**Kick-off: maze-running micromouse**

A robotics club that enters classic micromouse contests wants a small wheeled robot. It must find its own way through a walled maze, then run the shortest route flat out. The club needs ten a year. Its members write the firmware, tune the robot on their own maze and replace worn parts between heats.

What it must do and fit:

- **Maze:** 180 mm cells, 168 mm passages and white walls 50 mm high. Diagonal runs leave 110 mm between posts. Floor joints have steps of up to 1 mm. Indoors, up to 30 °C.
- **Carrying box:** 100 × 75 × 60 mm inside; the robot goes in complete with its wiring.
- **Mass:** 90 g at most, with battery.
- **Pace:** 4 m/s on straights, gaining speed at 15 m/s² all the way there, and 20 m/s² sideways in corners. A fast run lasts up to 15 s. Five of them, plus the search, must fit into a ten-minute slot on one pack.
- **Senses:** from the middle of a cell it must see the walls on both sides and ahead. It must measure its own travel in steps of 0.1 mm or finer.
- **Battery:** the club's own packs, which are 7.4 V, 260 mAh, 30 × 12 × 20 mm, with a three-pole plug of 2.5 mm pitch rated at 3 A. Packs are changed without tools.
- **Handling:** a 30 N thumb press from above on the highest rigid part, with the robot standing on the floor.
- **Control:** started and stopped from the edge of the maze without touching it. Firmware is loaded over USB-C.

We are a small-batch workshop for printed and turned parts and electronics. There will be no moulds or dies, and one person assembles each robot by hand.

**Design reasoning**

## What the maze asks of 76 grams

I aim at 76 g, to leave room under 90. Cornering at 20 m/s² then takes 0.076 × 20 = 1.5 N of side grip. The weight is 0.75 N, so rubber with a friction coefficient near 1 gives only half of that. Speeding up at 15 m/s² takes 1.1 N at the tyres. The 3 A plug limits everything electrical.

## Choices that set the layout

| Question | Taken | Rejected | Why it loses |
|---|---|---|---|
| Grip | Suction fan and skirt | Weight alone | 9.8 m/s² at best, against 20 |
| Chassis | The circuit board itself | Board on a 2 mm printed plate | 4,700 mm² × 2 mm × 1.27 g/cm³ = 12 g, so 88 g of the 90 |
| Support | Two wheels and a nose skid | Four wheels | About 12 g more, and all four scrub in turns |
| Drive | 5:1 spur gears | Wheel on the motor shaft | 2 × 3 mN m / 12.25 mm = 0.49 N, or 6.4 m/s² |
| Travel sensing | Magnet on its own gear behind the wheel | Magnet on the wheel's end | Sensor boards outside the wheels make it 74.6 mm wide, in a 75 mm box, and take the knocks |

The battery stands on edge almost over the axle. The fan is ahead of it and the two drive motors lie tail to tail behind it.

## Suction: 2.5 N from a 29.5 mm impeller

The skirt closes off 39.4 × 59 mm, so 2.5 N needs 1.1 kPa. At 35,000 rpm the impeller's edge runs at 54 m/s, where ρu² is 3.5 kPa; a third of that is enough.

A 0.3 mm gap all round leaks about 0.6 × 59 mm² × 42 m/s = 1.5 l/s, or 1.6 W of air power. The motor gives 1.5 mN m × 3,665 rad/s = 5.5 W. The inlet is a 14 mm hole in the board.

The skirt's middle lies 8 mm ahead of the axle and the skid 42.5 mm ahead, so the tyres get four fifths of the suction. With about nine tenths of the weight they carry 2.7 N, which allows 35 m/s² at a friction coefficient of 1.

The rest holds the nose down. At 15 m/s² the lifting moment is 1.1 N × about 12 mm = 13 N mm, against 2.5 N × 8 mm = 20 N mm.

## Wheels, gears and the 3 A limit

Each side has an 8.5 × 20 mm coreless motor: 1.5 mN m rated at 1 A, 3 mN m peak at 2 A. An 8-tooth pinion drives a 40-tooth gear, module 0.5. At 4 m/s the motor turns at 15,600 rpm, well below its unloaded 40,000.

A current limit on the pack leaves each motor about 1.45 A at 4 m/s. That gives 2.18 mN m × 5 × 0.9 / 12.25 mm = 0.80 N a wheel, or 21 m/s².

Each wheel turns on two 3 × 6 × 2.5 mm bearings, 6 mm apart between centres. The tyre's middle lies between them, so its upright load doesn't overhang. The 3 mm axle stands still in the mount.

The pinion also turns a 22-tooth gear that carries the magnet. A 12-bit sensor then gives 77 mm / 1.82 / 4,096 = 0.010 mm a count.

## Seeing walls

Four housings each hold an infrared emitter above a receiver. Two look forward, 9° outward. Two on the nose look 70° inward, across each other, which keeps their housings inside the nose's arc. From the middle of a cell their beams travel 101 mm and land on the cell's own side walls, 10 mm short of the posts. At 45° they would land on the next cell's, 49 mm beyond the boundary. Each beam's axis passes the other housing 4.9 mm away. I estimate a range of 150 mm.

## Pieces for ten robots a year

| Piece | Material | Process | What the process asks |
|---|---|---|---|
| Main, encoder and sensor boards | FR4 | Etched, routed | Inner corners of 0.5 mm radius or more |
| Mounts | PETG | Printed, reamed | Bonded seats with 0.03 mm play |
| Fan bridge | ASA | Printed on its top face, reamed | Collar grows upward |
| Impeller | ASA | Printed, turned, balanced | Flat top; rim and bore cut in one chucking |
| Rims | PETG | Printed, reamed, milled | Both bearing seats cut in one jig |
| Wheel and encoder gears | Acetal | Turned, teeth cut | Teeth true to the bore |
| Pinions | Brass C360 | Turned, hobbed | Bore reamed to size |
| Spacers | Brass C360 | Turned | Parted off the bar |
| Axles, encoder shafts | Stainless 303 | Turned | Steps that suit bar work |
| Sensor housings, nose skid | PETG | Printed solid | One flat face to print on |
| Skirt | PET film, 0.1 mm | Laser-cut, creased warm | Slit corners |
| Battery pads, cushions | Foam | Laser-cut | Flat shapes |

Motors, bearings, tyres, magnets, screws, PTFE tape, the warning label and electronic parts are bought.

The fan seat is ASA because of heat. The motor takes 1.2 A × 7.4 V = 8.9 W and gives 5.5 W, so 20 s warms its 5.1 g by about 30 K. In 30 °C air that is 60 °C, and the seat stands 90 °C. The controller stops the fan after 20 s.

## The thumb press, followed to the floor

The press lands on the fan motor, 21.7 mm ahead of the axle. The skid takes 15.3 N and each wheel 7.3 N.

- **Bridge:** 15 N × 11 mm over 5.8 mm of 4 mm thick ribs gives 11 MPa. Taken as a 16.5 mm cantilever it sags by 15 × 16.5³ / (3 × 2,000 × 31) = 0.36 mm, and the impeller has 0.6 mm over the board. By the same sum the board rises 7.65 × 16.5³ / (3 × 20,000 × 2.9) = 0.20 mm. The 0.04 mm left is too little to trust, so stiffer ribs have to be worked out and the gap tested.
- **Board:** between the mounts, 7.65 N × 16.5 mm over a 20 × 1.2 mm section of the nose gives 26 MPa.
- **Axle:** 7.3 N × 7.65 mm on a 3 mm shank gives 21 MPa. While the nut is tight, the spacer's 5.6 mm flange passes this moment to the mount at 56 N mm / 14.3 mm³ = 4 MPa, besides the clamping pressure.

## Wires over the battery

The drive motors' leads rise between the two caps, which stand 2.6 mm apart. They loop over the battery and drop through slots in the mounts to soldered holes. The loops are long enough to bend aside for a pack change. The fan motor's thermistor has two short leads, which cross the bridge's front corner and reach the board outside the impeller's circle. No wire crosses a moving joint. The upright boards have no cables; solder joins their circuits to the main board.

A 3 A fuse and a cell protection chip guard the pack. The slide switch cuts all three motors, and an infrared receiver takes the remote start and stop.

## Building and mending it

1. Solder the sockets and switches, then the encoder boards, held against a square while the deck is bare.
2. Build each wheel, motor and encoder on its mount, and screw the mount down from below.
3. Add the sensors, then the fan unit on its bridge.
4. Solder the motor and thermistor leads from below, then fit skirt, skids and battery.

Tyres and glide tape peel off. A worn drive motor pushes out of its slit seat, but only after its leads and the thermistor's are unsoldered, the skirt is peeled off the mount's screws, and bridge and mount are removed.

## Check against the brief

- **Ten a year, no moulds or dies:** met; every piece made is printed, turned, cut or etched. Assembly by one person is to be tried on the first robot.
- **Box:** met; 88.9 × 67.2 mm and about 53.5 mm over the wire loops, if they are laid as planned.
- **110 mm diagonals:** met, with 21 mm a side.
- **90 g:** 76 g estimated; to be weighed.
- **4 m/s, and 15 m/s² up to it:** met on paper with 21 m/s²; to be tested.
- **20 m/s² in corners:** to be tested; suction and friction are both estimates.
- **15 s fast run, 30 °C:** met on paper. Repeated runs need time for the fan motor to cool. Three without a pause could reach 30 + 3 × 22.5 = 97.5 °C, which softens the seat and burns fingers. So the controller reads a thermistor on the can and refuses to start the fan above 55 °C, from where 20 s lead to 85 °C, below the seat's 90 °C. That is close for an estimate, and still burns fingers; a label on the can only warns. A guard and a lower start limit have to be worked out. Whether five runs then fit ten minutes is to be tested.
- **Ten minutes on a pack:** to be tested. Five runs at 3 A use 63 mAh, which leaves 1.35 A on average for the rest.
- **Walls:** to be tested, ahead and at the sides. From the middle of a cell the nose pair's beams land on the cell's own side walls, but the range is an estimate.
- **Travel steps:** met, 0.010 mm a count, while the drive keeps one direction. **Missed at a reversal:** play in the two gear meshes, about 0.12 mm each at the teeth, can hide 0.3 mm at the tyre. The magnet's gear must mesh with the wheel gear itself, split and sprung against play. It must also grow, since with 22 teeth it would sit 15.5 mm from the axle, where tyre and magnet cup need 12.25 + 4 = 16.25 mm; its place and drag have to be worked out.
- **1 mm floor steps:** driving forward, the ramp rises to 1.5 mm; to be tested. In reverse, the skid's rear ramp rises 1.5 mm × tan 40° = 1.26 mm. At the front ramp's 16° it would rise only 0.4 mm, and a higher step would catch it. Whether it slides over is to be tested. The skirt's rear toe, 1.2 mm up, sinks to 1.0 mm or less under suction, so it must turn up higher.
- **Pack fit and change without tools:** met: pack and cushion take 13 mm of a 13.4 mm bay, and plug and tape come off by hand, though the motor leads must be bent aside.
- **Worn parts between heats:** met for tyres and glide tape. **Missed for the motors:** the drives need the soldering and dismantling described above, and the fan motor is bonded in with epoxy. All motor leads and the thermistor's need plugs, and the skirt's lips must fold off the mounts' screws and spring back, so that spares go in ready-built on mount or bridge. Room for the plugs has to be worked out, and the folding tested.
- **30 N press:** strength met in bridge, board and axle, with 11, 26 and 21 MPa against about 40 for ASA, 300 for FR4 and 200 for stainless 303. The mount isn't shown, as the nut's clamping pressure has yet to be worked out; the impeller's gap needs stiffer ribs and a test.
- **Remote start and stop, USB-C:** provided; range to be tested.

Weak spots still open:

- At full peak torque from rest the nose can lift, so firmware must limit it.
- A fan start without a ramp briefly exceeds 3 A, so firmware must provide one.
- The axle nut clamps 2.4 mm of plastic, which may relax, so its hold must be tested warm, or a metal bush added.
- Each encoder runs in a single bearing, whose tilt must be measured.
- Crashes at speed are untested; head-on, the board's edge takes them and may need a bumper, which a crash test must settle.

I haven't yet drawn the sprung encoder gear, the plugs, the folding skirt lips, the higher rear toe, the stiffer bridge ribs and the fan motor's guard into the model that follows, and all of them hold up its release.

design.py (build123d, millimetres) builds the pieces and their assembly, and ends with product, the parts list, where each made piece names the folder of its shop programs. Its other words: bodies: what moves as one, the first standing still; joins: how the copies of a body hold; joints: a tree, each at 0 in the pose drawn; holds_by: the pair that keeps a setting, or hand, or load; flexible: thin and springy; stops: copies that meet at the end of a range; couples: gears, screws, belts and cables; rolls: how it runs on the floor; cables: drawn only; order: each copy with the way it comes from, and how far; show: about six seconds of the product at work; set: formed after fitting; along: threaded on before the wire is fixed; in_place: wound, tied or threaded where it sits; yearly: how many are made in a year; spec: the ratings, loads, sizes and flows of such a product; drives: what moves each axis. Part 1 of 2:

FILE: design.py
"""Micromouse: two geared wheels, a suction fan and four wall sensors on a circuit board that is the chassis.

The origin lies on the floor under the middle of the wheel axis. The nose points to -y, the robot's left is +x.
"""
import math

from build123d import *


LEFT, RIGHT = 1, -1
SIDES = (LEFT, RIGHT)
ON = (Align.CENTER, Align.CENTER, Align.MIN)
UNDER = (Align.CENTER, Align.CENTER, Align.MAX)
LEAD_IN = 0.3

# Main board
CLEARANCE = 2.2
BOARD_T = 1.2
DECK = CLEARANCE + BOARD_T
NOSE_R, NOSE_Y = 32.4, -17.1
TAIL_Y, TAIL_R = 39.3, 6
WHEEL_BAY_X, WHEEL_BAY_Y, WHEEL_BAY_R = 21.5, 10.2, 2
ROUTER_R = 0.5
INLET_D = 14
SCREW_HOLE_D = 2.2
CARD_T = 0.8  # the upright boards
TAB_W, TAB_H, SLOT_W = 3.4, 1.1, 1.0  # their tabs, and the slots that take them
SENSOR_PADS, ENCODER_PADS = (-2, 0, 2), (-1.2, 1.2)  # solder fillets along their feet

# Gears: the pinion runs between the wheel gear and the encoder gear
MODULE, PRESSURE_ANGLE, BACKLASH = 0.5, 20, 0.06
WHEEL_TEETH, PINION_TEETH, ENCODER_TEETH = 40, 8, 22
PINION_SHIFT = 0.25
GEAR_X, GEAR_W = 22, 2.5
PINION_X, PINION_W, PINION_BORE = 21.9, 2.6, 0.99
RATIO = WHEEL_TEETH / PINION_TEETH
DRIVE_CENTRES = MODULE * ((WHEEL_TEETH + PINION_TEETH) / 2 + PINION_SHIFT)
ENCODER_CENTRES = MODULE * ((ENCODER_TEETH + PINION_TEETH) / 2 + PINION_SHIFT)

# Axes
TYRE_D = 24.5
AXLE_Z = TYRE_D / 2
MOTOR_ANGLE = -20.5  # from the axle to the motor, below the horizontal
ENCODER_ANGLE = 27
MOTOR_Y = DRIVE_CENTRES * math.cos(math.radians(MOTOR_ANGLE))
MOTOR_Z = AXLE_Z + DRIVE_CENTRES * math.sin(math.radians(MOTOR_ANGLE))
ENCODER_Y = MOTOR_Y + ENCODER_CENTRES * math.cos(math.radians(ENCODER_ANGLE))
ENCODER_Z = MOTOR_Z + ENCODER_CENTRES * math.sin(math.radians(ENCODER_ANGLE))
FAN_Y = -21.7

# Coreless motor 8520
MOTOR_D, MOTOR_L, CAN_WALL = 8.5, 20, 0.4
SHAFT_D, DRIVE_SHAFT_L, FAN_SHAFT_L = 1.0, 3.5, 5  # the drives take the short shaft, which ends before the tyre
BUSH_D, BUSH_H = 2.6, 0.5
CAP_H, CAP_PLUG = 1.0, 1.5
LEAD_R, LEAD_POCKET = 2.4, 0.4  # from the motor's axis to each lead, and how deep it starts in the cap
CRIMPS, CRIMP_TURN, CRIMP_W = 4, 41, 0.9
FIELD_D, FIELD_L = 6.2, 13
WINDING_D, WINDING_BORE, WINDING_L = 7.4, 6.5, 13.5
BOND_PLAY = 0.03  # in a reamed seat
MOTOR_SEAT_D = MOTOR_D + BOND_PLAY  # all three motors are bonded in

# Mounts
MOUNT_IN, MOUNT_OUT = 16.5, 21.7
MOUNT_T = MOUNT_OUT - MOUNT_IN
MOUNT_X = 19  # the line of its screws
MOUNT_TOP = 17.2
MOUNT_FRONT, MOUNT_STEP, MOUNT_KNEE, MOUNT_REAR = -28.9, -14.2, 17.6, 23
MOUNT_TAIL_Z, MOUNT_TAIL_R, CORNER_R = 11.6, 4, 0.5
SLEEVE_D, SLEEVE_L, SLEEVE_GAP, SLEEVE_FRONT_H = 11, 3.4, 4.4, 3
MOTOR_LIP, MOTOR_LIP_D = 0.4, 7.5  # leaves 2.6 mm between the two caps, where the leads turn up
MOTOR_X = MOUNT_OUT - MOTOR_LIP
TONGUE_L, TONGUE_T, TONGUE_H, TONGUE_PLAY = 10, 1.2, 1.0, 0.1
MOUNT_SCREWS_Y = (-22, 20.5)
MOUNT_SCREW_L, PILOT_D, PILOT_DEPTH = 6, 1.6, 5.4  # 2 mm thread-forming screws
WAFER_HEAD_D, WAFER_HEAD_H = 3.5, 0.5
GUARD_X, GUARD_Y, GUARD_TOP, GUARD_GAP = 4.7, -11.5, 11.3, 0.5  # the cheek between the battery and the impeller
LEAD_SLOT_L, LEAD_SLOT_W = 3.2, 1.4

# Wheels
RIM_D, RIM_OUT = 21, 33.5
FLANGE_D, FLANGE_X, FLANGE_W = 22.4, 24.8, 0.4
TYRE_IN, TYRE_W, TYRE_EDGE = 25.1, 8.5, (0.8, 1.3)
SHOULDER_D, SPIGOT_D, SPIGOT_H, HUB_D = 18, 15.8, 1.0, 10
PEG_D, PEG_R, SPOKES = 2.6, 7, 3
WINDOW_OUT, WINDOW_IN, WINDOW_ANGLE, WINDOW_DEPTH = 9.2, 4.3, 53, 7.2
STAKE_D, STAKE_H, PEG_PLAY = 3.4, 0.5, 0.1  # the pegs' heads, sunk in the gear
GEAR_GRIP = 0.1
WHEEL_BEARING = (3, 6, 2.5)  # MR63ZZ
INNER_BEARING_X, OUTER_BEARING_X = 22.6, 28.6
BEARING_GRIP = 0.03  # the inner bearing is pressed against its shoulder
BEARING_FLOAT = 0.2  # the outer one slides in as far as the spacer and is bonded there, so that no force passes through the balls
HEAD_POCKET_D, RIM_BORE = 6.6, 5.4
SPACER_D, SPACER_BORE, SPACER_FLANGE_D, SPACER_FLANGE_T = 3.9, 3.1, 5.6, 0.5
SPACER_COLLAR_D, SPACER_NOSE = 4.8, 0.4  # the collar keeps the spacer within 0.3 of the axis, and the axle's tip catches 0.4
AXLE_D, AXLE_PLAY, AXLE_L = 3, 0.01, 14.3
AXLE_HEAD_D, AXLE_HEAD_H, AXLE_STEP = 5.8, 1.9, 0.3
AXLE_THREAD_L = 3.3
KEY_AF, KEY_DEPTH, KEY_DRILL_DEPTH = 2, 1.3, 1.6
NUT_AF, NUT_H, NUT_POCKET = 5.5, 2.4, 2.8  # ISO 4032 M3; nut and axle end below the face beside the battery
AXLE_X = OUTER_BEARING_X + WHEEL_BEARING[2]

# Encoders
ENCODER_BEARING = (2, 5, 2.5)  # MR52ZZ
MAGNET_D, MAGNET_H, MAGNET_GRIP = 6, 2.5, 0.05
CUP_D, CUP_X, CUP_LIP_D, CUP_LIP_H = 8, 27.3, 5.4, 0.4
MAGNET_X = CUP_X - CUP_LIP_H - MAGNET_H
ENCODER_HUB_D, ENCODER_BORE = 3.6, 1.65
ENCODER_SHAFT_L, ENCODER_HEAD_D, ENCODER_HEAD_H = 5.1, 2.8, 0.8
KNURL_D, KNURL_L, KNURL_DEPTH = 1.7, 2.7, 0.1  # as turned; the crests rise to 1.9 at most, and pass the bearing's 2 mm bore
ENCODER_WAY_D = 4.4
ENCODER_CARD_X, ENCODER_CARD_W, ENCODER_CARD_H = 29.9, 6.8, 13

# Fan
IMPELLER_D, IMPELLER_TOP, IMPELLER_EDGE, IMPELLER_GAP = 29.5, 11, 1.0, 0.6
IMPELLER_T, BLADE_ROOT, BLADE_EDGE = 1.8, 2.0, 0.8  # for 35,000 rpm
BLADES, BLADE_LINE = 5, ((11.2, -30), (5.5, -72))  # radius and angle of a blade's middle and inner end
IMPELLER_HUB_D, IMPELLER_HUB_H, IMPELLER_BORE = 5, 5, 0.97
IMPELLER_TURN = -63
FAN_MOTOR_Z, FAN_MOTOR_TURN = 12.4, 21
IMPELLER_BORE_DEPTH = IMPELLER_TOP - FAN_MOTOR_Z + FAN_SHAFT_L  # the shaft's tip bottoms in it, which sets the gap over the board
GLUE_BEAD = 0.6
THERMISTOR_D, THERMISTOR_L, THERMISTOR_Z, THERMISTOR_TURN = 2, 2.5, 22, -25  # on the fan motor's can
LABEL_H, LABEL_T, LABEL_Z = 5.5, 0.1, 25  # warns of the hot can

# Fan bridge
BRIDGE_T, BRIDGE_CHAMFER, BRIDGE_REAR, BRIDGE_PLAY = 4, 0.9, -6.3, 0.1
BRIDGE_SCREWS_Y = (-25.8, -18.1)
BRIDGE_SCREW_L, SUNK_HEAD_D, COUNTERSINK_D = 8, 3.3, 3.6
OUTER_WINDOW = ((16.8, -27.1), (16.8, -18.3), (6.6, -27.1))
INNER_WINDOW = ((5.5, -16.9), (5.5, -25.7), (15.7, -16.9))
BRIDGE_WINDOW_R = 1
WIRE_BAY_X, WIRE_BAY_Y, WIRE_BAY_R, WIRE_BAY_MOUTH = (1, 14.7), (-14.3, -8), 4, (2.7, 14.2)
COLLAR_D, COLLAR_LIP, COLLAR_LIP_D = 11, 0.8, 7.9

# Wall sensors: x and y of the housing's back, and its bearing from straight ahead, outward
SENSOR_PLACES = {"front": (27.5, -16.6, 9), "side": (18.4, -36.5, -70)}
HOUSING_W, HOUSING_H, HOUSING_L, HOUSING_EDGE = 7.4, 14.3, 7.5, 1.5
EMITTER_H, RECEIVER_H = HOUSING_H - HOUSING_W / 2, 4.0
EMITTER_BORE, RECEIVER_BORE, FLANGE_BORE, FLANGE_DEPTH = 5.2, 4.9, 6, 1.0
APERTURE_D, APERTURE_L = 4.2, 1.2
OPTIC_PITCH, OPTIC_HOLE_D = 2.54, 0.9
RECEIVER_LIFT = 0.85  # the metal can's flange seats in the housing, this far clear of the board's pads
BAND_H, BAND_W, BAND_T, KNOT = 7.2, 1.2, 0.6, (2.6, 1.6, 1.3)

# Battery: its bay is 13.4 mm wide, from the bridge and the mounts' cheeks to the motors, and faced with foam in front
BATTERY_L, BATTERY_T, BATTERY_H, BATTERY_R = 30, 12, 20, 3
BATTERY_END_R, TABS_H, TAPE_TURNS, TAPE_T = 2.2, 0.8, ((-6, 3.2), (10.5, 12.6)), 0.1
TAPE_LAP_Y, TAPE_FOLD = (-4.6, -2.6), (6, 13)
PAD_W, PAD_L, PAD_T, PAD_X = 5, 10, 2, 7
CUSHION_W, CUSHION_H, CUSHION_T, CUSHION_X = 5.4, 4, 1, 9.5
BATTERY_Y, BATTERY_Z = BRIDGE_REAR + CUSHION_T + BATTERY_T / 2, DECK + PAD_T

# Skirt and skids. Nothing stiff but the nose skid hangs within 1.3 mm of the floor.
# The suction acts 8 mm ahead of the axle: four fifths of it load the tyres, and the rest keeps the nose down in a sprint.
SKIRT_X, SKIRT_Y = 19.7, (-37.5, 21.5)  # where the lips skim the floor
SKIRT_T, SKIRT_GAP = 0.1, 0.3  # the suction draws the lips down by 0.2
SKIRT_FLANGE, SKIRT_LIP, SKIRT_TOE, SKIRT_TOE_H = 2, 4.5, 1.8, 0.9
SKIRT_SLIT, CREASE_R = 0.25, 0.5
SKIRT_HALF = (SKIRT_X - SKIRT_LIP, (SKIRT_Y[1] - SKIRT_Y[0]) / 2 - SKIRT_LIP)  # of the flange
SKIRT_MIDDLE = sum(SKIRT_Y) / 2
SKID_W, SKID_Y, SKID_FLAT_Y, SKID_RAMP, SKID_BLEND = 8, (-49, -39.8), (-43.8, -41.3), (16, 40), 2
GLIDE_T, TAIL_SKID_L, TAIL_SKID_Y = 0.25, 3, 37.3  # PTFE tape

# Sockets, switches and lamps on the main board
USB_AT, SWITCH_AT, RGB_AT = (0, 35.65), (-10.8, 36), (0, -40.4)
START_RECEIVER_AT = (29.9, 27.2)
TVS_AT, TVS_H = (USB_AT[0], 27.8), 0.5  # the USB lines' TVS array, under the board and clear of the floor when the tail is down
USB_W, USB_L, USB_H = 8.94, 7.3, 3.26  # USB Type-C receptacle
USB_LEGS = ((4.32, -3.13, 1.7), (4.32, 1.05, 1.2))
USB_PEG = (2.89, -2.6, 0.65)
SWITCH_PEG, SWITCH_THROW = (1.5, 0.33, 0.9), 1.5
BUTTONS_AT, BUTTON_TRAVEL = ((0, 26.9), (-28, 35.3)), 0.2
BATTERY_SOCKET_AT, XH_PITCH, XH_HOLE_D, XH_H = (-11.3, 19.4), 2.5, 0.95, 9.8  # JST XH
MOTOR_PADS_AT, MOTOR_PAD_PITCH = (11.4, -8.2), 1.7
FAN_PADS, LEAD_HOLE_D = ((28.4, -11.6), (30.5, -11.9)), 0.8
THERMISTOR_PADS = ((20.3, -30.2), (19.6, -31.8))
STATUS_R, STATUS_ANGLES = 17.4, (17, 28, 39, 50, 61)
PIN_TAIL, UNDER_TAIL = 0.8, 0.4  # leads are clipped this far beyond an upright board, and under the main board


def polar(radius, angle):
    return radius * math.cos(math.radians(angle)), radius * math.sin(math.radians(angle))


def tip_diameter(teeth, shift=0):
    return MODULE * (teeth + 2 + 2 * shift)


def gear_outline(teeth, shift=0):
    """Involute teeth, the first on +x."""
    alpha = math.radians(PRESSURE_ANGLE)
    pitch = MODULE * teeth / 2
    base, tip, root = pitch * math.cos(alpha), tip_diameter(teeth, shift) / 2, pitch - MODULE * (1.25 - shift)
    half = (MODULE * (math.pi / 2 + 2 * shift * math.tan(alpha)) - BACKLASH) / (2 * pitch) + math.tan(alpha) - alpha
    start = max(base, root)
    radii = [start + (tip - start) * k for k in (0, 0.15, 0.4, 0.7, 1)]
    flank = [(r, math.degrees(half - math.tan(math.acos(base / r)) + math.acos(base / r))) for r in radii]
    with BuildSketch(mode=Mode.PRIVATE) as outline:
        with BuildLine():
            for k in range(teeth):
                at, step, foot = 360 * k / teeth, 360 / teeth, flank[0][1]
                for way in (-1, 1):
                    Spline([polar(r, at + way * a) for r, a in flank])
                    if root < start:
                        Line(polar(root, at + way * foot), polar(start, at + way * foot))
                ThreePointArc(polar(tip, at - flank[-1][1]), polar(tip, at), polar(tip, at + flank[-1][1]))
                ThreePointArc(polar(root, at + foot), polar(root, at + step / 2), polar(root, at + step - foot))
        make_face()
    return outline.sketch


def section(*points):
    """A half section (radius, z) to revolve about z."""
    with BuildSketch(Plane.XZ, mode=Mode.PRIVATE) as half:
        with BuildLine():
            Polyline(*points, close=True)
        make_face()
    return half.sketch


def corners_at(sketch, test):
    return [v for v in sketch.vertices() if test(v.X, v.Y)]


def near(a, b):
    return abs(a - b) < 0.01


def sensor_plane(kind, side):
    """On the deck at the back of a sensor housing: y up, z along the beam."""
    x, y, bearing = SENSOR_PLACES[kind]
    ahead = Vector(*polar(1, side * bearing - 90))
    return Plane((side * x, y, DECK), x_dir=Vector(0, 0, 1).cross(ahead), z_dir=ahead)


def encoder_card_plane(side):
    """On the deck at the outer face of an encoder board: y up, z toward the magnet."""
    return Plane((side * (ENCODER_CARD_X + CARD_T), ENCODER_Y, DECK), x_dir=(0, -side, 0), z_dir=(-side, 0, 0))


def motor_pad(side, pole):
    return side * MOTOR_PADS_AT[0] + pole * MOTOR_PAD_PITCH / 2, MOTOR_PADS_AT[1]


# ---- Boards


def main_board_outline():
    """All that is routed: the edge, the fan inlet and the slots for the upright boards."""
    notch_x, notch_y = MOUNT_OUT - TONGUE_T - TONGUE_PLAY, TONGUE_L / 2 + TONGUE_PLAY
    with BuildSketch(mode=Mode.PRIVATE) as outline:
        with BuildLine():
            ThreePointArc((-NOSE_R, NOSE_Y), (0, NOSE_Y - NOSE_R), (NOSE_R, NOSE_Y))
            Polyline((NOSE_R, NOSE_Y), (NOSE_R, TAIL_Y), (-NOSE_R, TAIL_Y), (-NOSE_R, NOSE_Y))
        make_face()
        with GridLocations(2 * NOSE_R, 0, 2, 1):
            Rectangle(2 * (NOSE_R - WHEEL_BAY_X), 2 * WHEEL_BAY_Y, mode=Mode.SUBTRACT)
            Rectangle(2 * (NOSE_R - notch_x), 2 * notch_y, mode=Mode.SUBTRACT)
        fillet(corners_at(outline, lambda x, y: near(y, TAIL_Y)), TAIL_R)
        fillet(corners_at(outline, lambda x, y: near(abs(x), NOSE_R) and near(abs(y), WHEEL_BAY_Y)), WHEEL_BAY_R)
        fillet(corners_at(outline, lambda x, y: near(abs(x), notch_x) or near(abs(x), WHEEL_BAY_X) and near(abs(y), WHEEL_BAY_Y)), ROUTER_R)
        with Locations((0, FAN_Y)):
            Circle(INLET_D / 2, mode=Mode.SUBTRACT)
        cards = [(sensor_plane(kind, side), -CARD_T / 2) for kind in SENSOR_PLACES for side in SIDES]
        for plane, middle in cards + [(encoder_card_plane(side), CARD_T / 2) for side in SIDES]:
            at = plane.from_local_coords((0, 0, middle))
            with Locations((at.X, at.Y)):
                SlotCenterToCenter(TAB_W + ROUTER_R, SLOT_W, math.degrees(math.atan2(plane.x_dir.Y, plane.x_dir.X)), mode=Mode.SUBTRACT)
    return outline.sketch


def make_main_board():
    with BuildPart() as board:
        extrude(main_board_outline(), BOARD_T)
        with BuildSketch():
            with Locations([(side * MOUNT_X, y) for side in SIDES for y in MOUNT_SCREWS_Y]):
                Circle(SCREW_HOLE_D / 2)
            with Locations(BATTERY_SOCKET_AT), GridLocations(XH_PITCH, 0, 3, 1):
                Circle(XH_HOLE_D / 2)
            with Locations(*FAN_PADS, *THERMISTOR_PADS, *[motor_pad(side, pole) for side in SIDES for pole in (-1, 1)]):
                Circle(LEAD_HOLE_D / 2)
            for (x, y), (dx, dy, d) in ((USB_AT, USB_PEG), (SWITCH_AT, SWITCH_PEG)):
                with Locations((x - dx, y + dy), (x + dx, y + dy)):
                    Circle(d / 2)
            for dx, dy, length in USB_LEGS:
                with Locations((USB_AT[0] - dx, USB_AT[1] + dy), (USB_AT[0] + dx, USB_AT[1] + dy)):
                    SlotOverall(length, 0.6, 90)
        extrude(amount=BOARD_T, mode=Mode.SUBTRACT)
    return board.part


def card_outline(width, height, top_radius):
    """An upright board: it stands on its shoulders at y = 0, with a tab in the main board's slot."""
    with BuildSketch(mode=Mode.PRIVATE) as outline:
        Rectangle(width, height - top_radius, align=(Align.CENTER, Align.MIN))
        with Locations((0, height - top_radius)):
            if top_radius < width / 2:
                SlotOverall(width, 2 * top_radius)
            else:
                Circle(top_radius)
        Rectangle(TAB_W, TAB_H, align=(Align.CENTER, Align.MAX))
        fillet(corners_at(outline, lambda x, y: near(abs(x), TAB_W / 2) and near(y, 0)), ROUTER_R)
        chamfer(corners_at(outline, lambda x, y: near(y, -TAB_H)), LEAD_IN)
    return outline.sketch


def sensor_board_outline():
    return card_outline(HOUSING_W, HOUSING_H, HOUSING_W / 2)


def encoder_board_outline():
    return card_outline(ENCODER_CARD_W, ENCODER_CARD_H, ROUTER_R)


def make_sensor_board():
    with BuildPart() as board:
        extrude(sensor_board_outline(), CARD_T)
        with Locations((0, EMITTER_H), (0, RECEIVER_H)), GridLocations(OPTIC_PITCH, 0, 2, 1):
            Hole(OPTIC_HOLE_D / 2)
    return board.part


def make_encoder_board():
    with BuildPart() as board:
        extrude(encoder_board_outline(), CARD_T)
    return board.part


# ---- Frame


def make_left_mount():
    """Side wall that carries the axle, the drive motor, the encoder and one end of the fan bridge."""
    outer = Plane.YZ.offset(MOUNT_OUT)
    inner = Plane.YZ.offset(MOUNT_IN)
    seat = MOUNT_TOP - BRIDGE_T
    with BuildPart() as mount:
        with BuildSketch(inner) as wall:
            with BuildLine():
                Polyline((MOUNT_FRONT, DECK), (MOUNT_REAR, DECK), (MOUNT_REAR, MOUNT_TAIL_Z), (MOUNT_KNEE, MOUNT_TOP),
                         (MOUNT_STEP, MOUNT_TOP), (MOUNT_STEP, seat), (MOUNT_FRONT, seat), close=True)
            make_face()
            fillet(corners_at(wall, lambda x, y: x > 0 and y > DECK + 1), MOUNT_TAIL_R)
        extrude(amount=MOUNT_T)
        chamfer([e for face in mount.faces().filter_by(Axis.X) for e in face.edges() if e.center().Y > MOUNT_STEP + 1 and e.center().Z > DECK + 1], LEAD_IN)
        fillet(mount.edges().filter_by(Axis.Z).group_by(Axis.Y)[0].sort_by(Axis.X)[-1], CORNER_R)
        # Sleeve round the motor, cut off at the deck, and in front to leave the battery its room
        with BuildSketch(inner):
            with Locations((MOTOR_Y, MOTOR_Z)):
                Circle(SLEEVE_D / 2)
            with Locations((MOTOR_Y, DECK)):
                Rectangle(SLEEVE_D, SLEEVE_D, align=(Align.CENTER, Align.MAX), mode=Mode.SUBTRACT)
            with Locations((MOTOR_Y - MOTOR_D / 2, MOTOR_Z)):
                Rectangle(SLEEVE_D, SLEEVE_D, align=(Align.MAX, Align.CENTER), mode=Mode.SUBTRACT)
            with Locations((MOTOR_Y, MOTOR_Z + SLEEVE_FRONT_H)):
                Rectangle(SLEEVE_D, SLEEVE_D, align=(Align.MAX, Align.MAX), mode=Mode.SUBTRACT)
        extrude(amount=-SLEEVE_L)
        # Cheek that keeps the battery, and the motor's leads in their slot, off the impeller
        with BuildSketch(Plane.XY.offset(GUARD_TOP)):
            Polygon((GUARD_X, GUARD_Y), (MOUNT_IN, GUARD_Y), (MOUNT_IN, BRIDGE_REAR), (GUARD_X, BRIDGE_REAR), align=None)
            with Locations((0, FAN_Y)):
                Circle(IMPELLER_D / 2 + GUARD_GAP, mode=Mode.SUBTRACT)
            with Locations(MOTOR_PADS_AT):
                SlotOverall(LEAD_SLOT_L, LEAD_SLOT_W, mode=Mode.SUBTRACT)
        extrude(amount=BATTERY_Z - GUARD_TOP)
        # Tongue that locates the mount in the board's notch
        with BuildSketch(outer) as tongue:
            with Locations((0, DECK)):
                Rectangle(TONGUE_L - 2 * ROUTER_R, TONGUE_H, align=(Align.CENTER, Align.MAX))
            chamfer(corners_at(tongue, lambda x, y: y < DECK - 0.1), LEAD_IN)
        extrude(amount=-TONGUE_T)
        # Motor seat with a lip to stop on; it is slit toward the deck, where the glue goes in
        mouth, r = MOUNT_IN - SLEEVE_L, MOTOR_SEAT_D / 2
        with Locations(Plane.YZ * Pos(MOTOR_Y, MOTOR_Z)):
            add(revolve(section((0, mouth), (r + LEAD_IN, mouth), (r, mouth + LEAD_IN), (r, MOTOR_X), (MOTOR_LIP_D / 2, MOTOR_X),
                                (MOTOR_LIP_D / 2, MOUNT_OUT), (0, MOUNT_OUT)), Axis.Z, mode=Mode.PRIVATE), mode=Mode.SUBTRACT)
        with Locations((MOTOR_X, MOTOR_Y, DECK)):
            Box(MOTOR_X - mouth, SLEEVE_GAP, MOTOR_D / 2, align=(Align.MAX, Align.CENTER, Align.MIN), mode=Mode.SUBTRACT)
        # Encoder bearing seat
        r, floor = (ENCODER_BEARING[1] + BOND_PLAY) / 2, MOUNT_OUT - ENCODER_BEARING[2]
        with Locations(Plane.YZ * Pos(ENCODER_Y, ENCODER_Z)):
            add(revolve(section((0, mouth), (ENCODER_WAY_D / 2, mouth), (ENCODER_WAY_D / 2, floor), (r, floor), (r, MOUNT_OUT - LEAD_IN),
                                (r + LEAD_IN, MOUNT_OUT), (0, MOUNT_OUT)), Axis.Z, mode=Mode.PRIVATE), mode=Mode.SUBTRACT)
        # Axle bore and the pocket for its nut
        with Locations(outer * Pos(0, AXLE_Z)):
            CounterSinkHole(AXLE_D / 2, AXLE_D / 2 + LEAD_IN, MOUNT_T, 90)
        with BuildSketch(inner):
            with Locations((0, AXLE_Z)):
                RegularPolygon(NUT_AF / 2 + 0.1, 6, major_radius=False)
        extrude(amount=NUT_POCKET, mode=Mode.SUBTRACT)
        # Pilot holes: two for the bridge's screws, two from below
        for place in [Pos(MOUNT_X, y, seat) for y in BRIDGE_SCREWS_Y] + [Pos(MOUNT_X, y, DECK) * Rot(180, 0, 0) for y in MOUNT_SCREWS_Y]:
            with Locations(place):
                CounterSinkHole(PILOT_D / 2, PILOT_D / 2 + LEAD_IN, PILOT_DEPTH, 90)
    return mount.part


def make_right_mount():
    with BuildPart() as mount:
        add(make_left_mount())
        mirror(about=Plane.YZ, mode=Mode.REPLACE)
    return mount.part


def make_fan_bridge():
    """Carries the fan motor; the two bays at the back let the motor leads down to the board."""
    wing, step = MOUNT_IN - BRIDGE_PLAY, MOUNT_STEP - BRIDGE_PLAY
    (x0, x1), (y0, y1) = WIRE_BAY_X, WIRE_BAY_Y
    with BuildPart() as bridge:
        with BuildSketch(Plane.XY.offset(MOUNT_TOP)) as plan:
            with BuildLine():
                Polyline((0, MOUNT_FRONT), (MOUNT_OUT, MOUNT_FRONT), (MOUNT_OUT, step), (wing, step), (wing, BRIDGE_REAR), (0, BRIDGE_REAR), close=True)
            make_face()
            for window in (OUTER_WINDOW, INNER_WINDOW):
                with BuildSketch(mode=Mode.SUBTRACT) as triangle:
                    Polygon(*window, align=None)
                    fillet(triangle.vertices(), BRIDGE_WINDOW_R)
            with BuildSketch(mode=Mode.SUBTRACT) as bay:
                Polygon((x0, y0), (x1, y0), (x1, y1), (x0, y1), align=None)
                fillet(corners_at(bay, lambda x, y: near(y, y0)), WIRE_BAY_R)
                fillet(corners_at(bay, lambda x, y: near(y, y1)), BRIDGE_WINDOW_R)
                with Locations((sum(WIRE_BAY_MOUTH) / 2, y1)):
                    Rectangle(WIRE_BAY_MOUTH[1] - WIRE_BAY_MOUTH[0], 2 * (BRIDGE_REAR - y1))
            mirror(about=Plane.YZ)
        extrude(amount=-BRIDGE_T)
        fillet(bridge.edges().filter_by(Axis.Z).group_by(Axis.Y)[0].filter_by(lambda e: abs(e.center().X) > 1), CORNER_R)
        with BuildSketch(Plane.YZ):
            Polygon((MOUNT_FRONT, MOUNT_TOP - BRIDGE_CHAMFER), (MOUNT_FRONT + BRIDGE_CHAMFER, MOUNT_TOP), (MOUNT_FRONT, MOUNT_TOP), align=None)
        extrude(amount=MOUNT_OUT, both=True, mode=Mode.SUBTRACT)
        # Collar with a lip for the motor to stop on
        bottom, r = FAN_MOTOR_Z - COLLAR_LIP, MOTOR_SEAT_D / 2
        with Locations((0, FAN_Y, bottom)):
            Cylinder(COLLAR_D / 2, MOUNT_TOP - BRIDGE_T - bottom, align=ON)
        with Locations((0, FAN_Y)):
            add(revolve(section((0, bottom), (COLLAR_LIP_D / 2, bottom), (COLLAR_LIP_D / 2, FAN_MOTOR_Z), (r, FAN_MOTOR_Z), (r, MOUNT_TOP - LEAD_IN),
                                (r + LEAD_IN, MOUNT_TOP), (0, MOUNT_TOP)), Axis.Z, mode=Mode.PRIVATE), mode=Mode.SUBTRACT)
        with Locations([(side * MOUNT_X, y, MOUNT_TOP) for side in SIDES for y in BRIDGE_SCREWS_Y]):
            CounterSinkHole(SCREW_HOLE_D / 2, COUNTERSINK_D / 2, BRIDGE_T, 90)
    return bridge.part


def skirt_line():
    """The middle of the film, outward from the flange's edge and upward from its underside: flange, lip and toe."""
    low = SKIRT_GAP - CLEARANCE + 1.5 * SKIRT_T
    return [(-SKIRT_FLANGE, SKIRT_T / 2), (0, SKIRT_T / 2), (SKIRT_LIP, low), (SKIRT_LIP + SKIRT_TOE, low + SKIRT_TOE_H)]


def make_skirt():
    """Film ring taped under the board. Its four lips slope out to the floor, where the suction holds them down; their toes turn up to ride over joints."""
    reach, back = SKIRT_LIP + SKIRT_TOE + SKIRT_T, SKIRT_SLIT / math.sqrt(2)
    with BuildPart() as skirt:
        with BuildSketch():
            Rectangle(2 * SKIRT_HALF[0] - 2 * CREASE_R, 2 * SKIRT_HALF[1] - 2 * CREASE_R)
            Rectangle(2 * (SKIRT_HALF[0] - SKIRT_FLANGE), 2 * (SKIRT_HALF[1] - SKIRT_FLANGE), mode=Mode.SUBTRACT)
        extrude(amount=SKIRT_T)
        for turn, (out, half) in ((0, SKIRT_HALF), (90, SKIRT_HALF[::-1])):
            with BuildPart(mode=Mode.PRIVATE) as lip:
                with BuildSketch(Plane.XZ):
                    with BuildLine():
                        FilletPolyline(*[(out + u, z) for u, z in skirt_line()], radius=CREASE_R + SKIRT_T / 2)
                    trace(line_width=SKIRT_T)
                extrude(amount=half + reach, both=True)
                # Mitred, with a slit at each corner
                with BuildSketch():
                    Polygon(*[(out + u, way * (half + u - back)) for way, u in ((1, -CREASE_R), (-1, -CREASE_R), (-1, reach), (1, reach))], align=None)
                extrude(amount=CLEARANCE, both=True, mode=Mode.INTERSECT)
            with PolarLocations(0, 2, turn):
                add(lip.part)
    return skirt.part


def ski(sole):
    """Side view of the nose skid, down to that height over the floor, with a ramp at each end."""
    ends = [(y, sole + abs(y - flat) * math.tan(math.radians(ramp))) for y, flat, ramp in zip(SKID_Y, SKID_FLAT_Y, SKID_RAMP)]
    with BuildSketch(mode=Mode.PRIVATE) as side:
        Polygon((SKID_Y[0], CLEARANCE), ends[0], *[(y, sole) for y in SKID_FLAT_Y], ends[1], (SKID_Y[1], CLEARANCE), align=None)
        fillet(corners_at(side, lambda y, z: near(z, sole)), SKID_BLEND)
    return side.sketch


def make_nose_skid():
    with BuildPart() as skid:
        with BuildSketch(Plane.YZ):
            add(ski(GLIDE_T))
        extrude(amount=SKID_W / 2, both=True)
    return skid.part


def make_nose_glide():
    """PTFE tape over the nose skid's sole, changed when it is worn."""
    with BuildPart() as glide:
        with BuildSketch(Plane.YZ):
            add(ski(0))
            add(ski(GLIDE_T), mode=Mode.SUBTRACT)
        extrude(amount=SKID_W / 2, both=True)
    return glide.part


def make_tail_skid():
    """PTFE tape under the board's rear edge, which lands first when the robot rocks back."""
    with BuildPart() as skid:
        with BuildSketch():
            RectangleRounded(SKID_W, TAIL_SKID_L, 1)
        extrude(amount=GLIDE_T)
    return skid.part


def make_battery_cushion():
    with BuildPart() as cushion:
        with BuildSketch():
            RectangleRounded(CUSHION_W, CUSHION_H, 0.5)
        extrude(amount=CUSHION_T)
    return cushion.part


def make_battery_pad():
    with BuildPart() as pad:
        with BuildSketch():
            RectangleRounded(PAD_W, PAD_L, 1)
        extrude(amount=PAD_T)
    return pad.part


# ---- Wheels: z is the distance from the robot's middle


def make_rim(staked=True):
    """Before the gear goes on, the pegs stand longer and have no heads."""
    seat, slip, width = (WHEEL_BEARING[1] - BEARING_GRIP) / 2, (WHEEL_BEARING[1] + BOND_PLAY) / 2, WHEEL_BEARING[2]
    gear_face, spigot = GEAR_X + GEAR_W, (SPIGOT_D + GEAR_GRIP) / 2
    flange_out, head_floor, outer_floor = FLANGE_X + FLANGE_W, AXLE_X + 0.1, OUTER_BEARING_X - BEARING_FLOAT
    with BuildPart() as rim:
        revolve(section((seat + LEAD_IN, GEAR_X), (HUB_D / 2, GEAR_X), (HUB_D / 2, gear_face - SPIGOT_H), (spigot - LEAD_IN, gear_face - SPIGOT_H),
                        (spigot, gear_face - SPIGOT_H + LEAD_IN), (spigot, gear_face), (SHOULDER_D / 2, gear_face), (SHOULDER_D / 2, FLANGE_X),
                        (FLANGE_D / 2, FLANGE_X), (FLANGE_D / 2, flange_out), (RIM_D / 2, flange_out + (FLANGE_D - RIM_D) / 2),
                        (RIM_D / 2, RIM_OUT - LEAD_IN), (RIM_D / 2 - LEAD_IN, RIM_OUT), (HEAD_POCKET_D / 2, RIM_OUT),
                        (HEAD_POCKET_D / 2, head_floor + LEAD_IN), (slip, head_floor), (slip, outer_floor), (RIM_BORE / 2, outer_floor),
                        (RIM_BORE / 2, INNER_BEARING_X + width), (seat, INNER_BEARING_X + width), (seat, GEAR_X + LEAD_IN)), Axis.Z)
        # Pegs that key the gear, and are staked over it
        with Locations((0, 0, GEAR_X)), PolarLocations(PEG_R, SPOKES):
            Cylinder(PEG_D / 2, GEAR_W, align=ON)
            if staked:
                Cylinder(STAKE_D / 2, STAKE_H, align=ON)
            else:
                Cylinder(PEG_D / 2, STAKE_H * ((STAKE_D / PEG_D) ** 2 - 1), align=UNDER)
        # Lens-shaped windows between the spokes
        with BuildSketch(mode=Mode.PRIVATE) as lens:
            with BuildLine():
                ThreePointArc(polar(WINDOW_OUT, -WINDOW_ANGLE), (WINDOW_OUT, 0), polar(WINDOW_OUT, WINDOW_ANGLE))
                ThreePointArc(polar(WINDOW_OUT, -WINDOW_ANGLE), (WINDOW_IN, 0), polar(WINDOW_OUT, WINDOW_ANGLE))
            make_face()
            fillet(lens.vertices(), 0.5)
        with BuildSketch(Plane.XY.offset(RIM_OUT)):
            with PolarLocations(0, SPOKES, 180 / SPOKES):
                add(lens.sketch)
        extrude(amount=-WINDOW_DEPTH, mode=Mode.SUBTRACT)
    return rim.part


def make_tyre():
    bore, lip, out = RIM_D / 2 + 0.02, FLANGE_D / 2 + 0.02, TYRE_IN + TYRE_W
    flange_out = FLANGE_X + FLANGE_W
    with BuildPart() as tyre:
        revolve(section((lip, TYRE_IN), (TYRE_D / 2, TYRE_IN), (TYRE_D / 2, out), (bore, out), (bore, flange_out + lip - bore), (lip, flange_out)), Axis.Z)
        for z, radius in zip((TYRE_IN, out), TYRE_EDGE):
            fillet([e for e in tyre.edges().filter_by(GeomType.CIRCLE) if near(e.radius, TYRE_D / 2) and near(e.arc_center.Z, z)], radius)
    return tyre.part


def make_wheel_gear():
    with BuildPart() as gear:
        extrude(gear_outline(WHEEL_TEETH), GEAR_W)
        Hole(SPIGOT_D / 2)
        with PolarLocations(PEG_R, SPOKES):
            Hole((PEG_D + PEG_PLAY) / 2)
            Cylinder((STAKE_D + PEG_PLAY) / 2, STAKE_H, align=ON, mode=Mode.SUBTRACT)
    return gear.part


def make_axle():
    """Stands still in the mount; z = 0 is the step that bears on the outer bearing's inner ring."""
    r, top = (AXLE_D - AXLE_PLAY) / 2, AXLE_STEP + AXLE_HEAD_H
    with BuildPart() as axle:
        revolve(section((0, -AXLE_L), (r - 0.35, -AXLE_L), (r, 0.35 - AXLE_L), (r, 0), (SPACER_D / 2, 0), (SPACER_D / 2, AXLE_STEP), (AXLE_HEAD_D / 2, AXLE_STEP),
                        (AXLE_HEAD_D / 2, top - 0.2), (AXLE_HEAD_D / 2 - 0.2, top), (0, top)), Axis.Z)
        with Locations((0, 0, top)):
            Hole(KEY_AF / 2, KEY_DRILL_DEPTH)
        with BuildSketch(Plane.XY.offset(top)):
            RegularPolygon(KEY_AF / 2 + 0.01, 6, major_radius=False)
        extrude(amount=-KEY_DEPTH, mode=Mode.SUBTRACT)
    return axle.part


AXLE_SPACER_L = INNER_BEARING_X - MOUNT_OUT
BEARING_SPACER_L = OUTER_BEARING_X - INNER_BEARING_X - WHEEL_BEARING[2]


def make_axle_spacer():
    with BuildPart() as spacer:
        Cylinder(SPACER_FLANGE_D / 2, SPACER_FLANGE_T, align=ON)
        Cylinder(SPACER_D / 2, AXLE_SPACER_L, align=ON)
        Hole(SPACER_BORE / 2)
    return spacer.part


def make_bearing_spacer():
    with BuildPart() as spacer:
        Cylinder(SPACER_D / 2, BEARING_SPACER_L, align=ON)
        with Locations((0, 0, SPACER_NOSE)):
            Cylinder(SPACER_COLLAR_D / 2, BEARING_SPACER_L - 2 * SPACER_NOSE, align=ON)
        Hole(SPACER_BORE / 2)
    return spacer.part


# ---- Pinion and encoder


def make_pinion():
    with BuildPart() as pinion:
        extrude(gear_outline(PINION_TEETH, PINION_SHIFT), PINION_W)
        Hole(PINION_BORE / 2)
    return pinion.part


ENCODER_HUB_L, ENCODER_GEAR_L = GEAR_X - MOUNT_OUT, CUP_X - GEAR_X
ENCODER_BLANK_L = ENCODER_GEAR_L + 0.12  # with the stock for the lip


def make_encoder_gear(staked=True):
    """Gear with a cup for the magnet, over which its lip is staked; its hub bears on the bearing's inner ring."""
    pocket, floor = (MAGNET_D - MAGNET_GRIP) / 2, MAGNET_X - GEAR_X
    length = ENCODER_GEAR_L if staked else ENCODER_BLANK_L
    with BuildPart() as gear:
        extrude(gear_outline(ENCODER_TEETH), GEAR_W)
        Cylinder(CUP_D / 2, length, align=ON)
        Cylinder(ENCODER_HUB_D / 2, ENCODER_HUB_L, align=UNDER)
        Hole(ENCODER_BORE / 2)
        with Locations((0, 0, length)):
            if staked:
                Hole(CUP_LIP_D / 2, CUP_LIP_H)
            else:
                CounterSinkHole(pocket, pocket + LEAD_IN, length - floor, 90)
        with Locations((0, 0, floor)):
            Cylinder(pocket, MAGNET_H, align=ON, mode=Mode.SUBTRACT)
    return gear.part


def make_encoder_shaft():
    """Its knurled end passes through the bearing and is pressed into the gear."""
    with BuildPart() as shaft:
        Cylinder(KNURL_D / 2, ENCODER_SHAFT_L, align=ON)
        chamfer(shaft.edges().sort_by(Axis.Z)[-1], LEAD_IN)
        Cylinder((ENCODER_BEARING[0] - AXLE_PLAY) / 2, ENCODER_SHAFT_L - KNURL_L, align=ON)
        Cylinder(ENCODER_HEAD_D / 2, ENCODER_HEAD_H, align=UNDER)
    return shaft.part


# ---- Fan and sensors


def make_impeller():
    """Flat top at z = 0; backward-curved blades hang under it, and it turns clockwise seen from above."""
    height = IMPELLER_TOP - DECK - IMPELLER_GAP
    with BuildPart() as impeller:
        Cylinder(IMPELLER_D / 2, IMPELLER_T, align=UNDER)
        chamfer(impeller.edges().sort_by(Axis.Z)[0], IMPELLER_T - IMPELLER_EDGE)
        chamfer(impeller.edges().sort_by(Axis.Z)[-1], LEAD_IN)
        with BuildPart(mode=Mode.PRIVATE) as blade:
            for z, thickness in ((-IMPELLER_EDGE, BLADE_ROOT), (-height, BLADE_EDGE)):
                with BuildSketch(Plane.XY.offset(z)):
                    with BuildLine(mode=Mode.PRIVATE) as spine:
                        ThreePointArc(((IMPELLER_D - thickness) / 2 - 0.1, 0), *[polar(r, a) for r, a in BLADE_LINE])
                    SlotArc(spine.edge(), thickness)
            loft()
        with PolarLocations(0, BLADES):
            add(blade.part)
        Cylinder(IMPELLER_HUB_D / 2, IMPELLER_HUB_H, align=UNDER)
        CounterSinkHole(IMPELLER_BORE / 2, IMPELLER_BORE / 2 + LEAD_IN, IMPELLER_BORE_DEPTH, 90)
    return impeller.part


def make_glue_bead():
    """Fillet of epoxy round the fan motor, which also fills its seat's lead-in."""
    r = MOTOR_D / 2
    with BuildPart() as bead:
        with BuildSketch(Plane.XZ):
            with BuildLine():
                Polyline((r + GLUE_BEAD, 0), (MOTOR_SEAT_D / 2 + LEAD_IN, 0), (MOTOR_SEAT_D / 2, -LEAD_IN), (r, -LEAD_IN), (r, GLUE_BEAD))
                RadiusArc((r + GLUE_BEAD, 0), (r, GLUE_BEAD), 2 * GLUE_BEAD)
            make_face()
        revolve(axis=Axis.Z)
    return bead.part


def make_sensor_housing():
    """Emitter above, receiver below; the wall between them keeps the one from dazzling the other."""
    with BuildPart() as housing:
        with BuildSketch():
            Rectangle(HOUSING_W, EMITTER_H, align=(Align.CENTER, Align.MIN))
            with Locations((0, EMITTER_H)):
                Circle(HOUSING_W / 2)
        extrude(amount=HOUSING_L)
        fillet(housing.edges().group_by(Axis.Z)[-1].sort_by(Axis.Y)[1:], HOUSING_EDGE)
        for height, bore in ((EMITTER_H, EMITTER_BORE), (RECEIVER_H, RECEIVER_BORE)):
            with Locations((0, height)):
                add(revolve(section((0, 0), (FLANGE_BORE / 2, 0), (FLANGE_BORE / 2, FLANGE_DEPTH), (bore / 2, FLANGE_DEPTH + LEAD_IN), (bore / 2, HOUSING_L - APERTURE_L),
                                    (APERTURE_D / 2, HOUSING_L - LEAD_IN), (APERTURE_D / 2, HOUSING_L), (0, HOUSING_L)), Axis.Z, mode=Mode.PRIVATE), mode=Mode.SUBTRACT)
    return housing.part


def make_sensor_band():
    """Rubber band round the housing and its board, knotted at the back."""
    length = HOUSING_L + CARD_T
    with BuildPart() as band:
        with BuildSketch(Plane.XZ) as loop:
            with Locations((0, length / 2 - CARD_T)):
                Rectangle(HOUSING_W, length)
            fillet(loop.vertices().group_by(Axis.Y)[-1], HOUSING_EDGE)
            inside = loop.sketch_local
            offset(amount=BAND_T)
            add(inside, mode=Mode.SUBTRACT)
        extrude(amount=BAND_W / 2, both=True)
        fillet([e for face in band.faces().filter_by(Axis.Y) for e in face.outer_wire().edges()], 0.45)
        with BuildPart() as knot:
            with Locations((0, 0, -CARD_T - 0.1)):
                Box(*KNOT, align=UNDER)
            fillet(knot.edges(), 0.55)
    return band.part


# ---- Bought parts


def optic(profile, lens_r, lens_z, lift=0):
    with BuildPart() as body:
        revolve(section(*profile), Axis.Z)
        with Locations((0, 0, lens_z)):
            Sphere(lens_r, arc_size1=0, align=ON)
        with GridLocations(OPTIC_PITCH, 0, 2, 1):
            Cylinder(0.3, lift + CARD_T + PIN_TAIL, align=UNDER)
    return body.part


def make_emitter():
    return optic([(0, 0), (2.75, 0), (2.75, FLANGE_DEPTH), (2.5, FLANGE_DEPTH), (2.5, 5.7), (0, 5.7)], 2.5, 5.7)


def make_receiver():
    return optic([(0, 0), (2.7, 0), (2.7, 0.3), (2.35, 0.3), (2.35, 4.2), (0, 4.2)], 1.9, 4.2, RECEIVER_LIFT)


def make_motor_can():
    """Steel can with its fixed magnet and both bushes; z = 0 is the front face."""
    r, end, bore = MOTOR_D / 2, CAP_H - MOTOR_L, SHAFT_D / 2 + 0.02
    with BuildPart() as can:
        revolve(section((bore, BUSH_H), (BUSH_D / 2, BUSH_H), (BUSH_D / 2, 0), (r - 0.1, 0), (r, -0.1), (r, end), (r - CAN_WALL, end),
                        (r - CAN_WALL, -0.6), (FIELD_D / 2, -0.6), (FIELD_D / 2, -1 - FIELD_L), (bore, -1 - FIELD_L)), Axis.Z)
        # Dents where the rim is crimped over the cap
        with Locations((0, 0, end)), PolarLocations(r, CRIMPS, CRIMP_TURN):
            Box(0.4, CRIMP_W, 0.6, align=ON, mode=Mode.SUBTRACT)
    return can.part

def make_motor_cap():
    """Brush cap, with the leads on its x axis and four crimp notches."""
    with BuildPart() as cap:
        with Locations((0, 0, -MOTOR_L)):
            Cylinder(MOTOR_D / 2, CAP_H, align=ON)
            fillet(cap.edges().sort_by(Axis.Z)[0], 0.25)
            with PolarLocations(MOTOR_D / 2, CRIMPS, CRIMP_TURN):
                Box(2.2, CRIMP_W, 0.7, align=ON, mode=Mode.SUBTRACT)
            with PolarLocations(LEAD_R, 2):
                Cylinder(0.6, LEAD_POCKET, align=ON, mode=Mode.SUBTRACT)
            with PolarLocations(1.7, 2, 36):
                Cylinder(0.45, 0.3, align=ON, mode=Mode.SUBTRACT)
        with BuildSketch(Plane.XY.offset(-MOTOR_L)):
            with Locations((0, 2.7)):
                SlotOverall(2, 0.9)
        extrude(amount=0.15, mode=Mode.SUBTRACT)
        with Locations((0, 0, CAP_H - MOTOR_L)):
            Cylinder(MOTOR_D / 2 - CAN_WALL, CAP_PLUG, align=ON)
            Cylinder(1.2, CAP_PLUG, align=ON, mode=Mode.SUBTRACT)
    return cap.part


def motor_rotor(shaft):
    """Shaft, cup-shaped winding and commutator."""
    r, disc = SHAFT_D / 2, -1 - WINDING_L
    with BuildPart() as rotor:
        revolve(section((0, shaft), (r - 0.1, shaft), (r, shaft - 0.1), (r, disc), (WINDING_BORE / 2, disc), (WINDING_BORE / 2, -1.5),
                        (WINDING_D / 2, -1.5), (WINDING_D / 2, disc - 1.2), (0.8, disc - 1.2), (0.8, disc - 4), (0, disc - 4)), Axis.Z)
    return rotor.part


def make_drive_rotor():
    return motor_rotor(DRIVE_SHAFT_L)


def make_fan_rotor():
    return motor_rotor(FAN_SHAFT_L)


def inner_ring(bore, outside, width):
    with BuildPart() as ring:
        Cylinder(bore / 2 + 0.45, width, align=ON)
        Hole(bore / 2)
    return ring.part


def outer_ring(bore, outside, width):
    """With the two shields, which stand back from its faces."""
    r, land, shield = outside / 2, outside / 2 - 0.45, bore / 2 + 0.48
    with BuildPart() as ring:
        revolve(section((shield, 0.15), (land, 0.15), (land, 0), (r - 0.08, 0), (r, 0.08), (r, width - 0.08), (r - 0.08, width),
                        (land, width), (land, width - 0.15), (shield, width - 0.15)), Axis.Z)
    return ring.part


def make_thermistor():
    """Its bead is bedded against the fan motor's can, whose axis is z."""
    with BuildPart() as thermistor:
        with Locations((MOTOR_D / 2 + 0.6, 0)):
            Cylinder(THERMISTOR_D / 2, THERMISTOR_L, align=ON)
        Cylinder(MOTOR_D / 2, THERMISTOR_L, align=ON, mode=Mode.SUBTRACT)
    return thermistor.part


def make_warning_label():
    """Bent round one side of the fan motor's can, whose axis is z."""
    with BuildPart() as label:
        Cylinder(MOTOR_D / 2 + LABEL_T, LABEL_H, align=ON)
        Cylinder(MOTOR_D / 2, LABEL_H, align=ON, mode=Mode.SUBTRACT)
        with Locations((MOTOR_D / 2, 0)):
            Box(5, MOTOR_D + 1, LABEL_H, align=ON, mode=Mode.INTERSECT)
    return label.part


def make_magnet():
    with BuildPart() as magnet:
        Cylinder(MAGNET_D / 2, MAGNET_H, align=ON)
        chamfer(magnet.edges().filter_by(GeomType.CIRCLE), 0.15)
    return magnet.part


def cross_recess(top, across, depth):
    with BuildPart(mode=Mode.PRIVATE) as recess:
        with BuildSketch(Plane.XY.offset(top)):
            Rectangle(across, 0.55)
            Rectangle(0.55, across)
        extrude(amount=-depth)
        with Locations((0, 0, top)):
            Cone(0.4, across / 2 + 0.05, depth, align=UNDER, mode=Mode.INTERSECT)
    return recess.part


def make_bridge_screw():
    with BuildPart() as screw:
        revolve(section((0, 0), (SUNK_HEAD_D / 2, 0), (SUNK_HEAD_D / 2, -0.1), (1, 0.9 - SUNK_HEAD_D / 2), (1, 0.2 - BRIDGE_SCREW_L),
                        (0.8, -BRIDGE_SCREW_L), (0, -BRIDGE_SCREW_L)), Axis.Z)
        add(cross_recess(0, 2.2, 1.0), mode=Mode.SUBTRACT)
    return screw.part


def make_mount_screw():
    with BuildPart() as screw:
        revolve(section((0, WAFER_HEAD_H), (WAFER_HEAD_D / 2 - 0.2, WAFER_HEAD_H), (WAFER_HEAD_D / 2, WAFER_HEAD_H - 0.2), (WAFER_HEAD_D / 2, 0), (1, 0),
                        (1, 0.2 - MOUNT_SCREW_L), (0.8, -MOUNT_SCREW_L), (0, -MOUNT_SCREW_L)), Axis.Z)
        add(cross_recess(WAFER_HEAD_H, 1.9, 0.9), mode=Mode.SUBTRACT)
    return screw.part


def make_axle_nut():
    with BuildPart() as nut:
        with BuildSketch():
            RegularPolygon(NUT_AF / 2, 6, major_radius=False)
            Circle(AXLE_D / 2, mode=Mode.SUBTRACT)
        extrude(amount=NUT_H)
    return nut.part


def make_battery():
    """Two pouch cells side by side in tape; the tabs and leads are taped over at the right end."""
    with BuildPart() as battery:
        with BuildSketch(Plane.YZ):
            RectangleRounded(BATTERY_T, BATTERY_H, BATTERY_R, align=(Align.CENTER, Align.MIN))
        extrude(amount=BATTERY_L / 2, both=True)
        fillet([e for face in battery.faces().filter_by(Axis.X) for e in face.edges()], BATTERY_END_R)
        # Turns of tape round the middle and the left end, a lap along the front shoulder, and the fold over the left end
        for start, end in TAPE_TURNS:
            with BuildSketch(Plane.YZ.offset(start)):
                RectangleRounded(BATTERY_T + 2 * TAPE_T, BATTERY_H + TAPE_T, BATTERY_R, align=(Align.CENTER, Align.MIN))
            extrude(amount=end - start)
        with BuildSketch(Plane.YZ):
            RectangleRounded(BATTERY_T + 4 * TAPE_T, BATTERY_H + 2 * TAPE_T, BATTERY_R, align=(Align.CENTER, Align.MIN))
            with Locations((TAPE_LAP_Y[0], BATTERY_H)):
                Rectangle(TAPE_LAP_Y[1] - TAPE_LAP_Y[0], 2 * BATTERY_R, align=(Align.MIN, Align.CENTER), mode=Mode.INTERSECT)
        extrude(amount=BATTERY_L / 2 - BATTERY_R, both=True)
        with BuildSketch(Plane.YZ.offset(BATTERY_L / 2)):
            with Locations((0, BATTERY_H / 2)):
                Trapezoid(*TAPE_FOLD, 83, rotation=180)
        extrude(amount=TAPE_T)
        # Furrow between the cells
        with Locations((0, 0, BATTERY_H + 3.7)):
            Cylinder(4, BATTERY_L, rotation=(0, 90, 0), mode=Mode.SUBTRACT)
        with BuildPart() as tabs:
            with Locations((2.5 - BATTERY_L / 2 + 0.1, 0, BATTERY_H + TABS_H)):
                Box(5, BATTERY_T - 2.6, 6, align=UNDER)
            fillet(tabs.edges(), 1.2)
    return battery.part


def make_usb_socket():
    """The mouth faces +y."""
    with BuildPart() as socket:
        with BuildSketch(Plane.XZ.offset(USB_L / 2)):
            RectangleRounded(USB_W, USB_H, 1.3, align=(Align.CENTER, Align.MIN))
        extrude(amount=-USB_L)
        with BuildSketch(Plane.XZ.offset(-USB_L / 2)):
            with Locations((0, USB_H / 2)):
                RectangleRounded(8.34, 2.56, 1.1)
                Rectangle(6.7, 0.7, mode=Mode.SUBTRACT)
        extrude(amount=6.2, mode=Mode.SUBTRACT)
        with Locations((0, 1.2 - USB_L / 2, USB_H)), GridLocations(3.8, 0, 2, 1):
            Box(1.2, 1.4, 0.2, align=UNDER, mode=Mode.SUBTRACT)
        for dx, dy, length in USB_LEGS:
            with Locations((-dx, dy, USB_H / 2), (dx, dy, USB_H / 2)):
                Box(0.28, length - 0.6, USB_H / 2 + 1, align=UNDER)
        with Locations((0, -USB_L / 2, 0)), GridLocations(0.5, 0, 14, 1):
            Box(0.25, 1.6, 0.2, align=ON)
    return socket.part


def make_switch_body():
    with BuildPart() as body:
        with Locations((0, SWITCH_PEG[1])):
            Box(6.7, 2.6, 1.4, align=ON)
            with Locations((0, 0.7, 0.3)):
                Box(1.3 + SWITCH_THROW, 1.2, 0.85, align=ON, mode=Mode.SUBTRACT)
            with GridLocations(2 * SWITCH_PEG[0], 0, 2, 1):
                Cylinder(0.38, 0.5, align=UNDER)
            with GridLocations(7, 2.2, 2, 2):
                Box(0.8, 0.4, 0.2, align=ON)
        with Locations([(x, -1.4) for x in (2.25, -0.75, -2.25)]):
            Box(0.4, 1.2, 0.2, align=ON)
    return body.part


def make_switch_knob():
    with BuildPart() as knob:
        with Locations((0, SWITCH_PEG[1] + 0.15, 0.33)):
            Box(1.3, 2.9, 0.8, align=(Align.CENTER, Align.MIN, Align.MIN))
    return knob.part


def make_button_body():
    with BuildPart() as body:
        with BuildSketch():
            RectangleRounded(4.2, 2.8, 0.5)
        extrude(amount=1.4)
        with GridLocations(4.2, 1.6, 2, 2):
            Box(0.6, 0.6, 0.3, align=ON)
        with Locations((0, 0, 1.4)):
            Hole(0.88, 0.6 + BUTTON_TRAVEL)
    return body.part


def make_button_cap():
    with BuildPart() as cap:
        with Locations((0, 0, 0.8)):
            Cylinder(0.85, 1.1, align=ON)
        fillet(cap.edges().sort_by(Axis.Z)[-1], 0.2)
    return cap.part


def make_rgb_led():
    with BuildPart() as led:
        Box(4.2, 4.1, 1.5, align=ON)
        with Locations((0, 0, 1.5)):
            Cone(1.3, 1.6, 0.3, align=UNDER, mode=Mode.SUBTRACT)
        with GridLocations(4.3, 1.4, 2, 3):
            Box(0.5, 0.8, 0.7, align=ON)
    return led.part


def make_start_receiver():
    """Its two lenses look up, for the remote control that starts and stops a run."""
    with BuildPart() as receiver:
        Box(3, 6.8, 2, align=ON)
        chamfer(receiver.edges().group_by(Axis.Z)[-1], 0.25)
        with Locations((0, 0, 2)), GridLocations(0, 3.4, 1, 2):
            Sphere(1.2, arc_size1=0, align=ON)
        with Locations((-1.5, 0)), GridLocations(0, 1.27, 1, 4):
            Box(0.4, 0.5, 1.2, align=ON)
    return receiver.part


def socket_shell(poles, pitch, pin, size, offset_y, wall, floor):
    """Shrouded header: two slots in the front wall key the plug."""
    length, width, height = size
    with BuildPart() as shell:
        with Locations((0, offset_y)):
            Box(length, width, height, align=ON)
            with Locations((0, 0, floor)):
                Box(length - 2 * wall, width - 2 * wall, height, align=ON, mode=Mode.SUBTRACT)
            with Locations((0, (wall - width) / 2, floor)), GridLocations((poles - 1) * pitch, 0, 2, 1):
                Box(pitch * 0.4, wall, height, align=ON, mode=Mode.SUBTRACT)
        with Locations((0, 0, -BOARD_T - UNDER_TAIL)), GridLocations(pitch, 0, poles, 1):
            Cylinder(pin / 2, BOARD_T + UNDER_TAIL + height - 1, align=ON)
    return shell.part


def plug_shell(poles, pitch, pin, size, offset_y, wall, floor, top):
    length, width, height = size
    with BuildPart() as plug:
        with Locations((0, offset_y, floor)):
            Box(length - 2 * wall - 0.04, width - 2 * wall - 0.04, top - floor, align=ON)
            with Locations((0, wall - width / 2, 0)), GridLocations((poles - 1) * pitch, 0, 2, 1):
                Box(pitch * 0.3, wall * 1.6, height - floor, align=ON)
        with Locations((0, offset_y, top)):
            Box(length, width - 2 * wall - 0.04, 0.8, align=UNDER)
        with GridLocations(pitch, 0, poles, 1):
            Cylinder(pin / 2, height - 0.8, align=ON, mode=Mode.SUBTRACT)
            with Locations((0, 0, top)):
                Box(pitch * 0.82, pitch * 0.82, 0.4, align=UNDER, mode=Mode.SUBTRACT)
    return plug.part


XH = (3, XH_PITCH, 0.7, (9.9, 5.75, 7), 0.5, 0.8, 2)


# ---- Places


def on_axis(side, x, y, z, turn=0):
    """A piece's z points outward along a crosswise axis; its x lies at turn, counted from the tail upward."""
    return Plane((side * x, y, z), x_dir=(0, *polar(1, turn)), z_dir=(side, 0, 0)).location


def on_deck(at, turn=0):
    return Location((*at, DECK), turn)


def fan_motor_place():
    return Pos(0, FAN_Y, FAN_MOTOR_Z) * Rot(0, 0, FAN_MOTOR_TURN) * Rot(180, 0, 0)


# Tooth on gap at both meshes
WHEEL_TURN = {side: MOTOR_ANGLE + 360 / WHEEL_TEETH * (teeth + 0.5) for side, teeth in ((LEFT, 4), (RIGHT, 10))}
PINION_TURN = MOTOR_ANGLE + 180
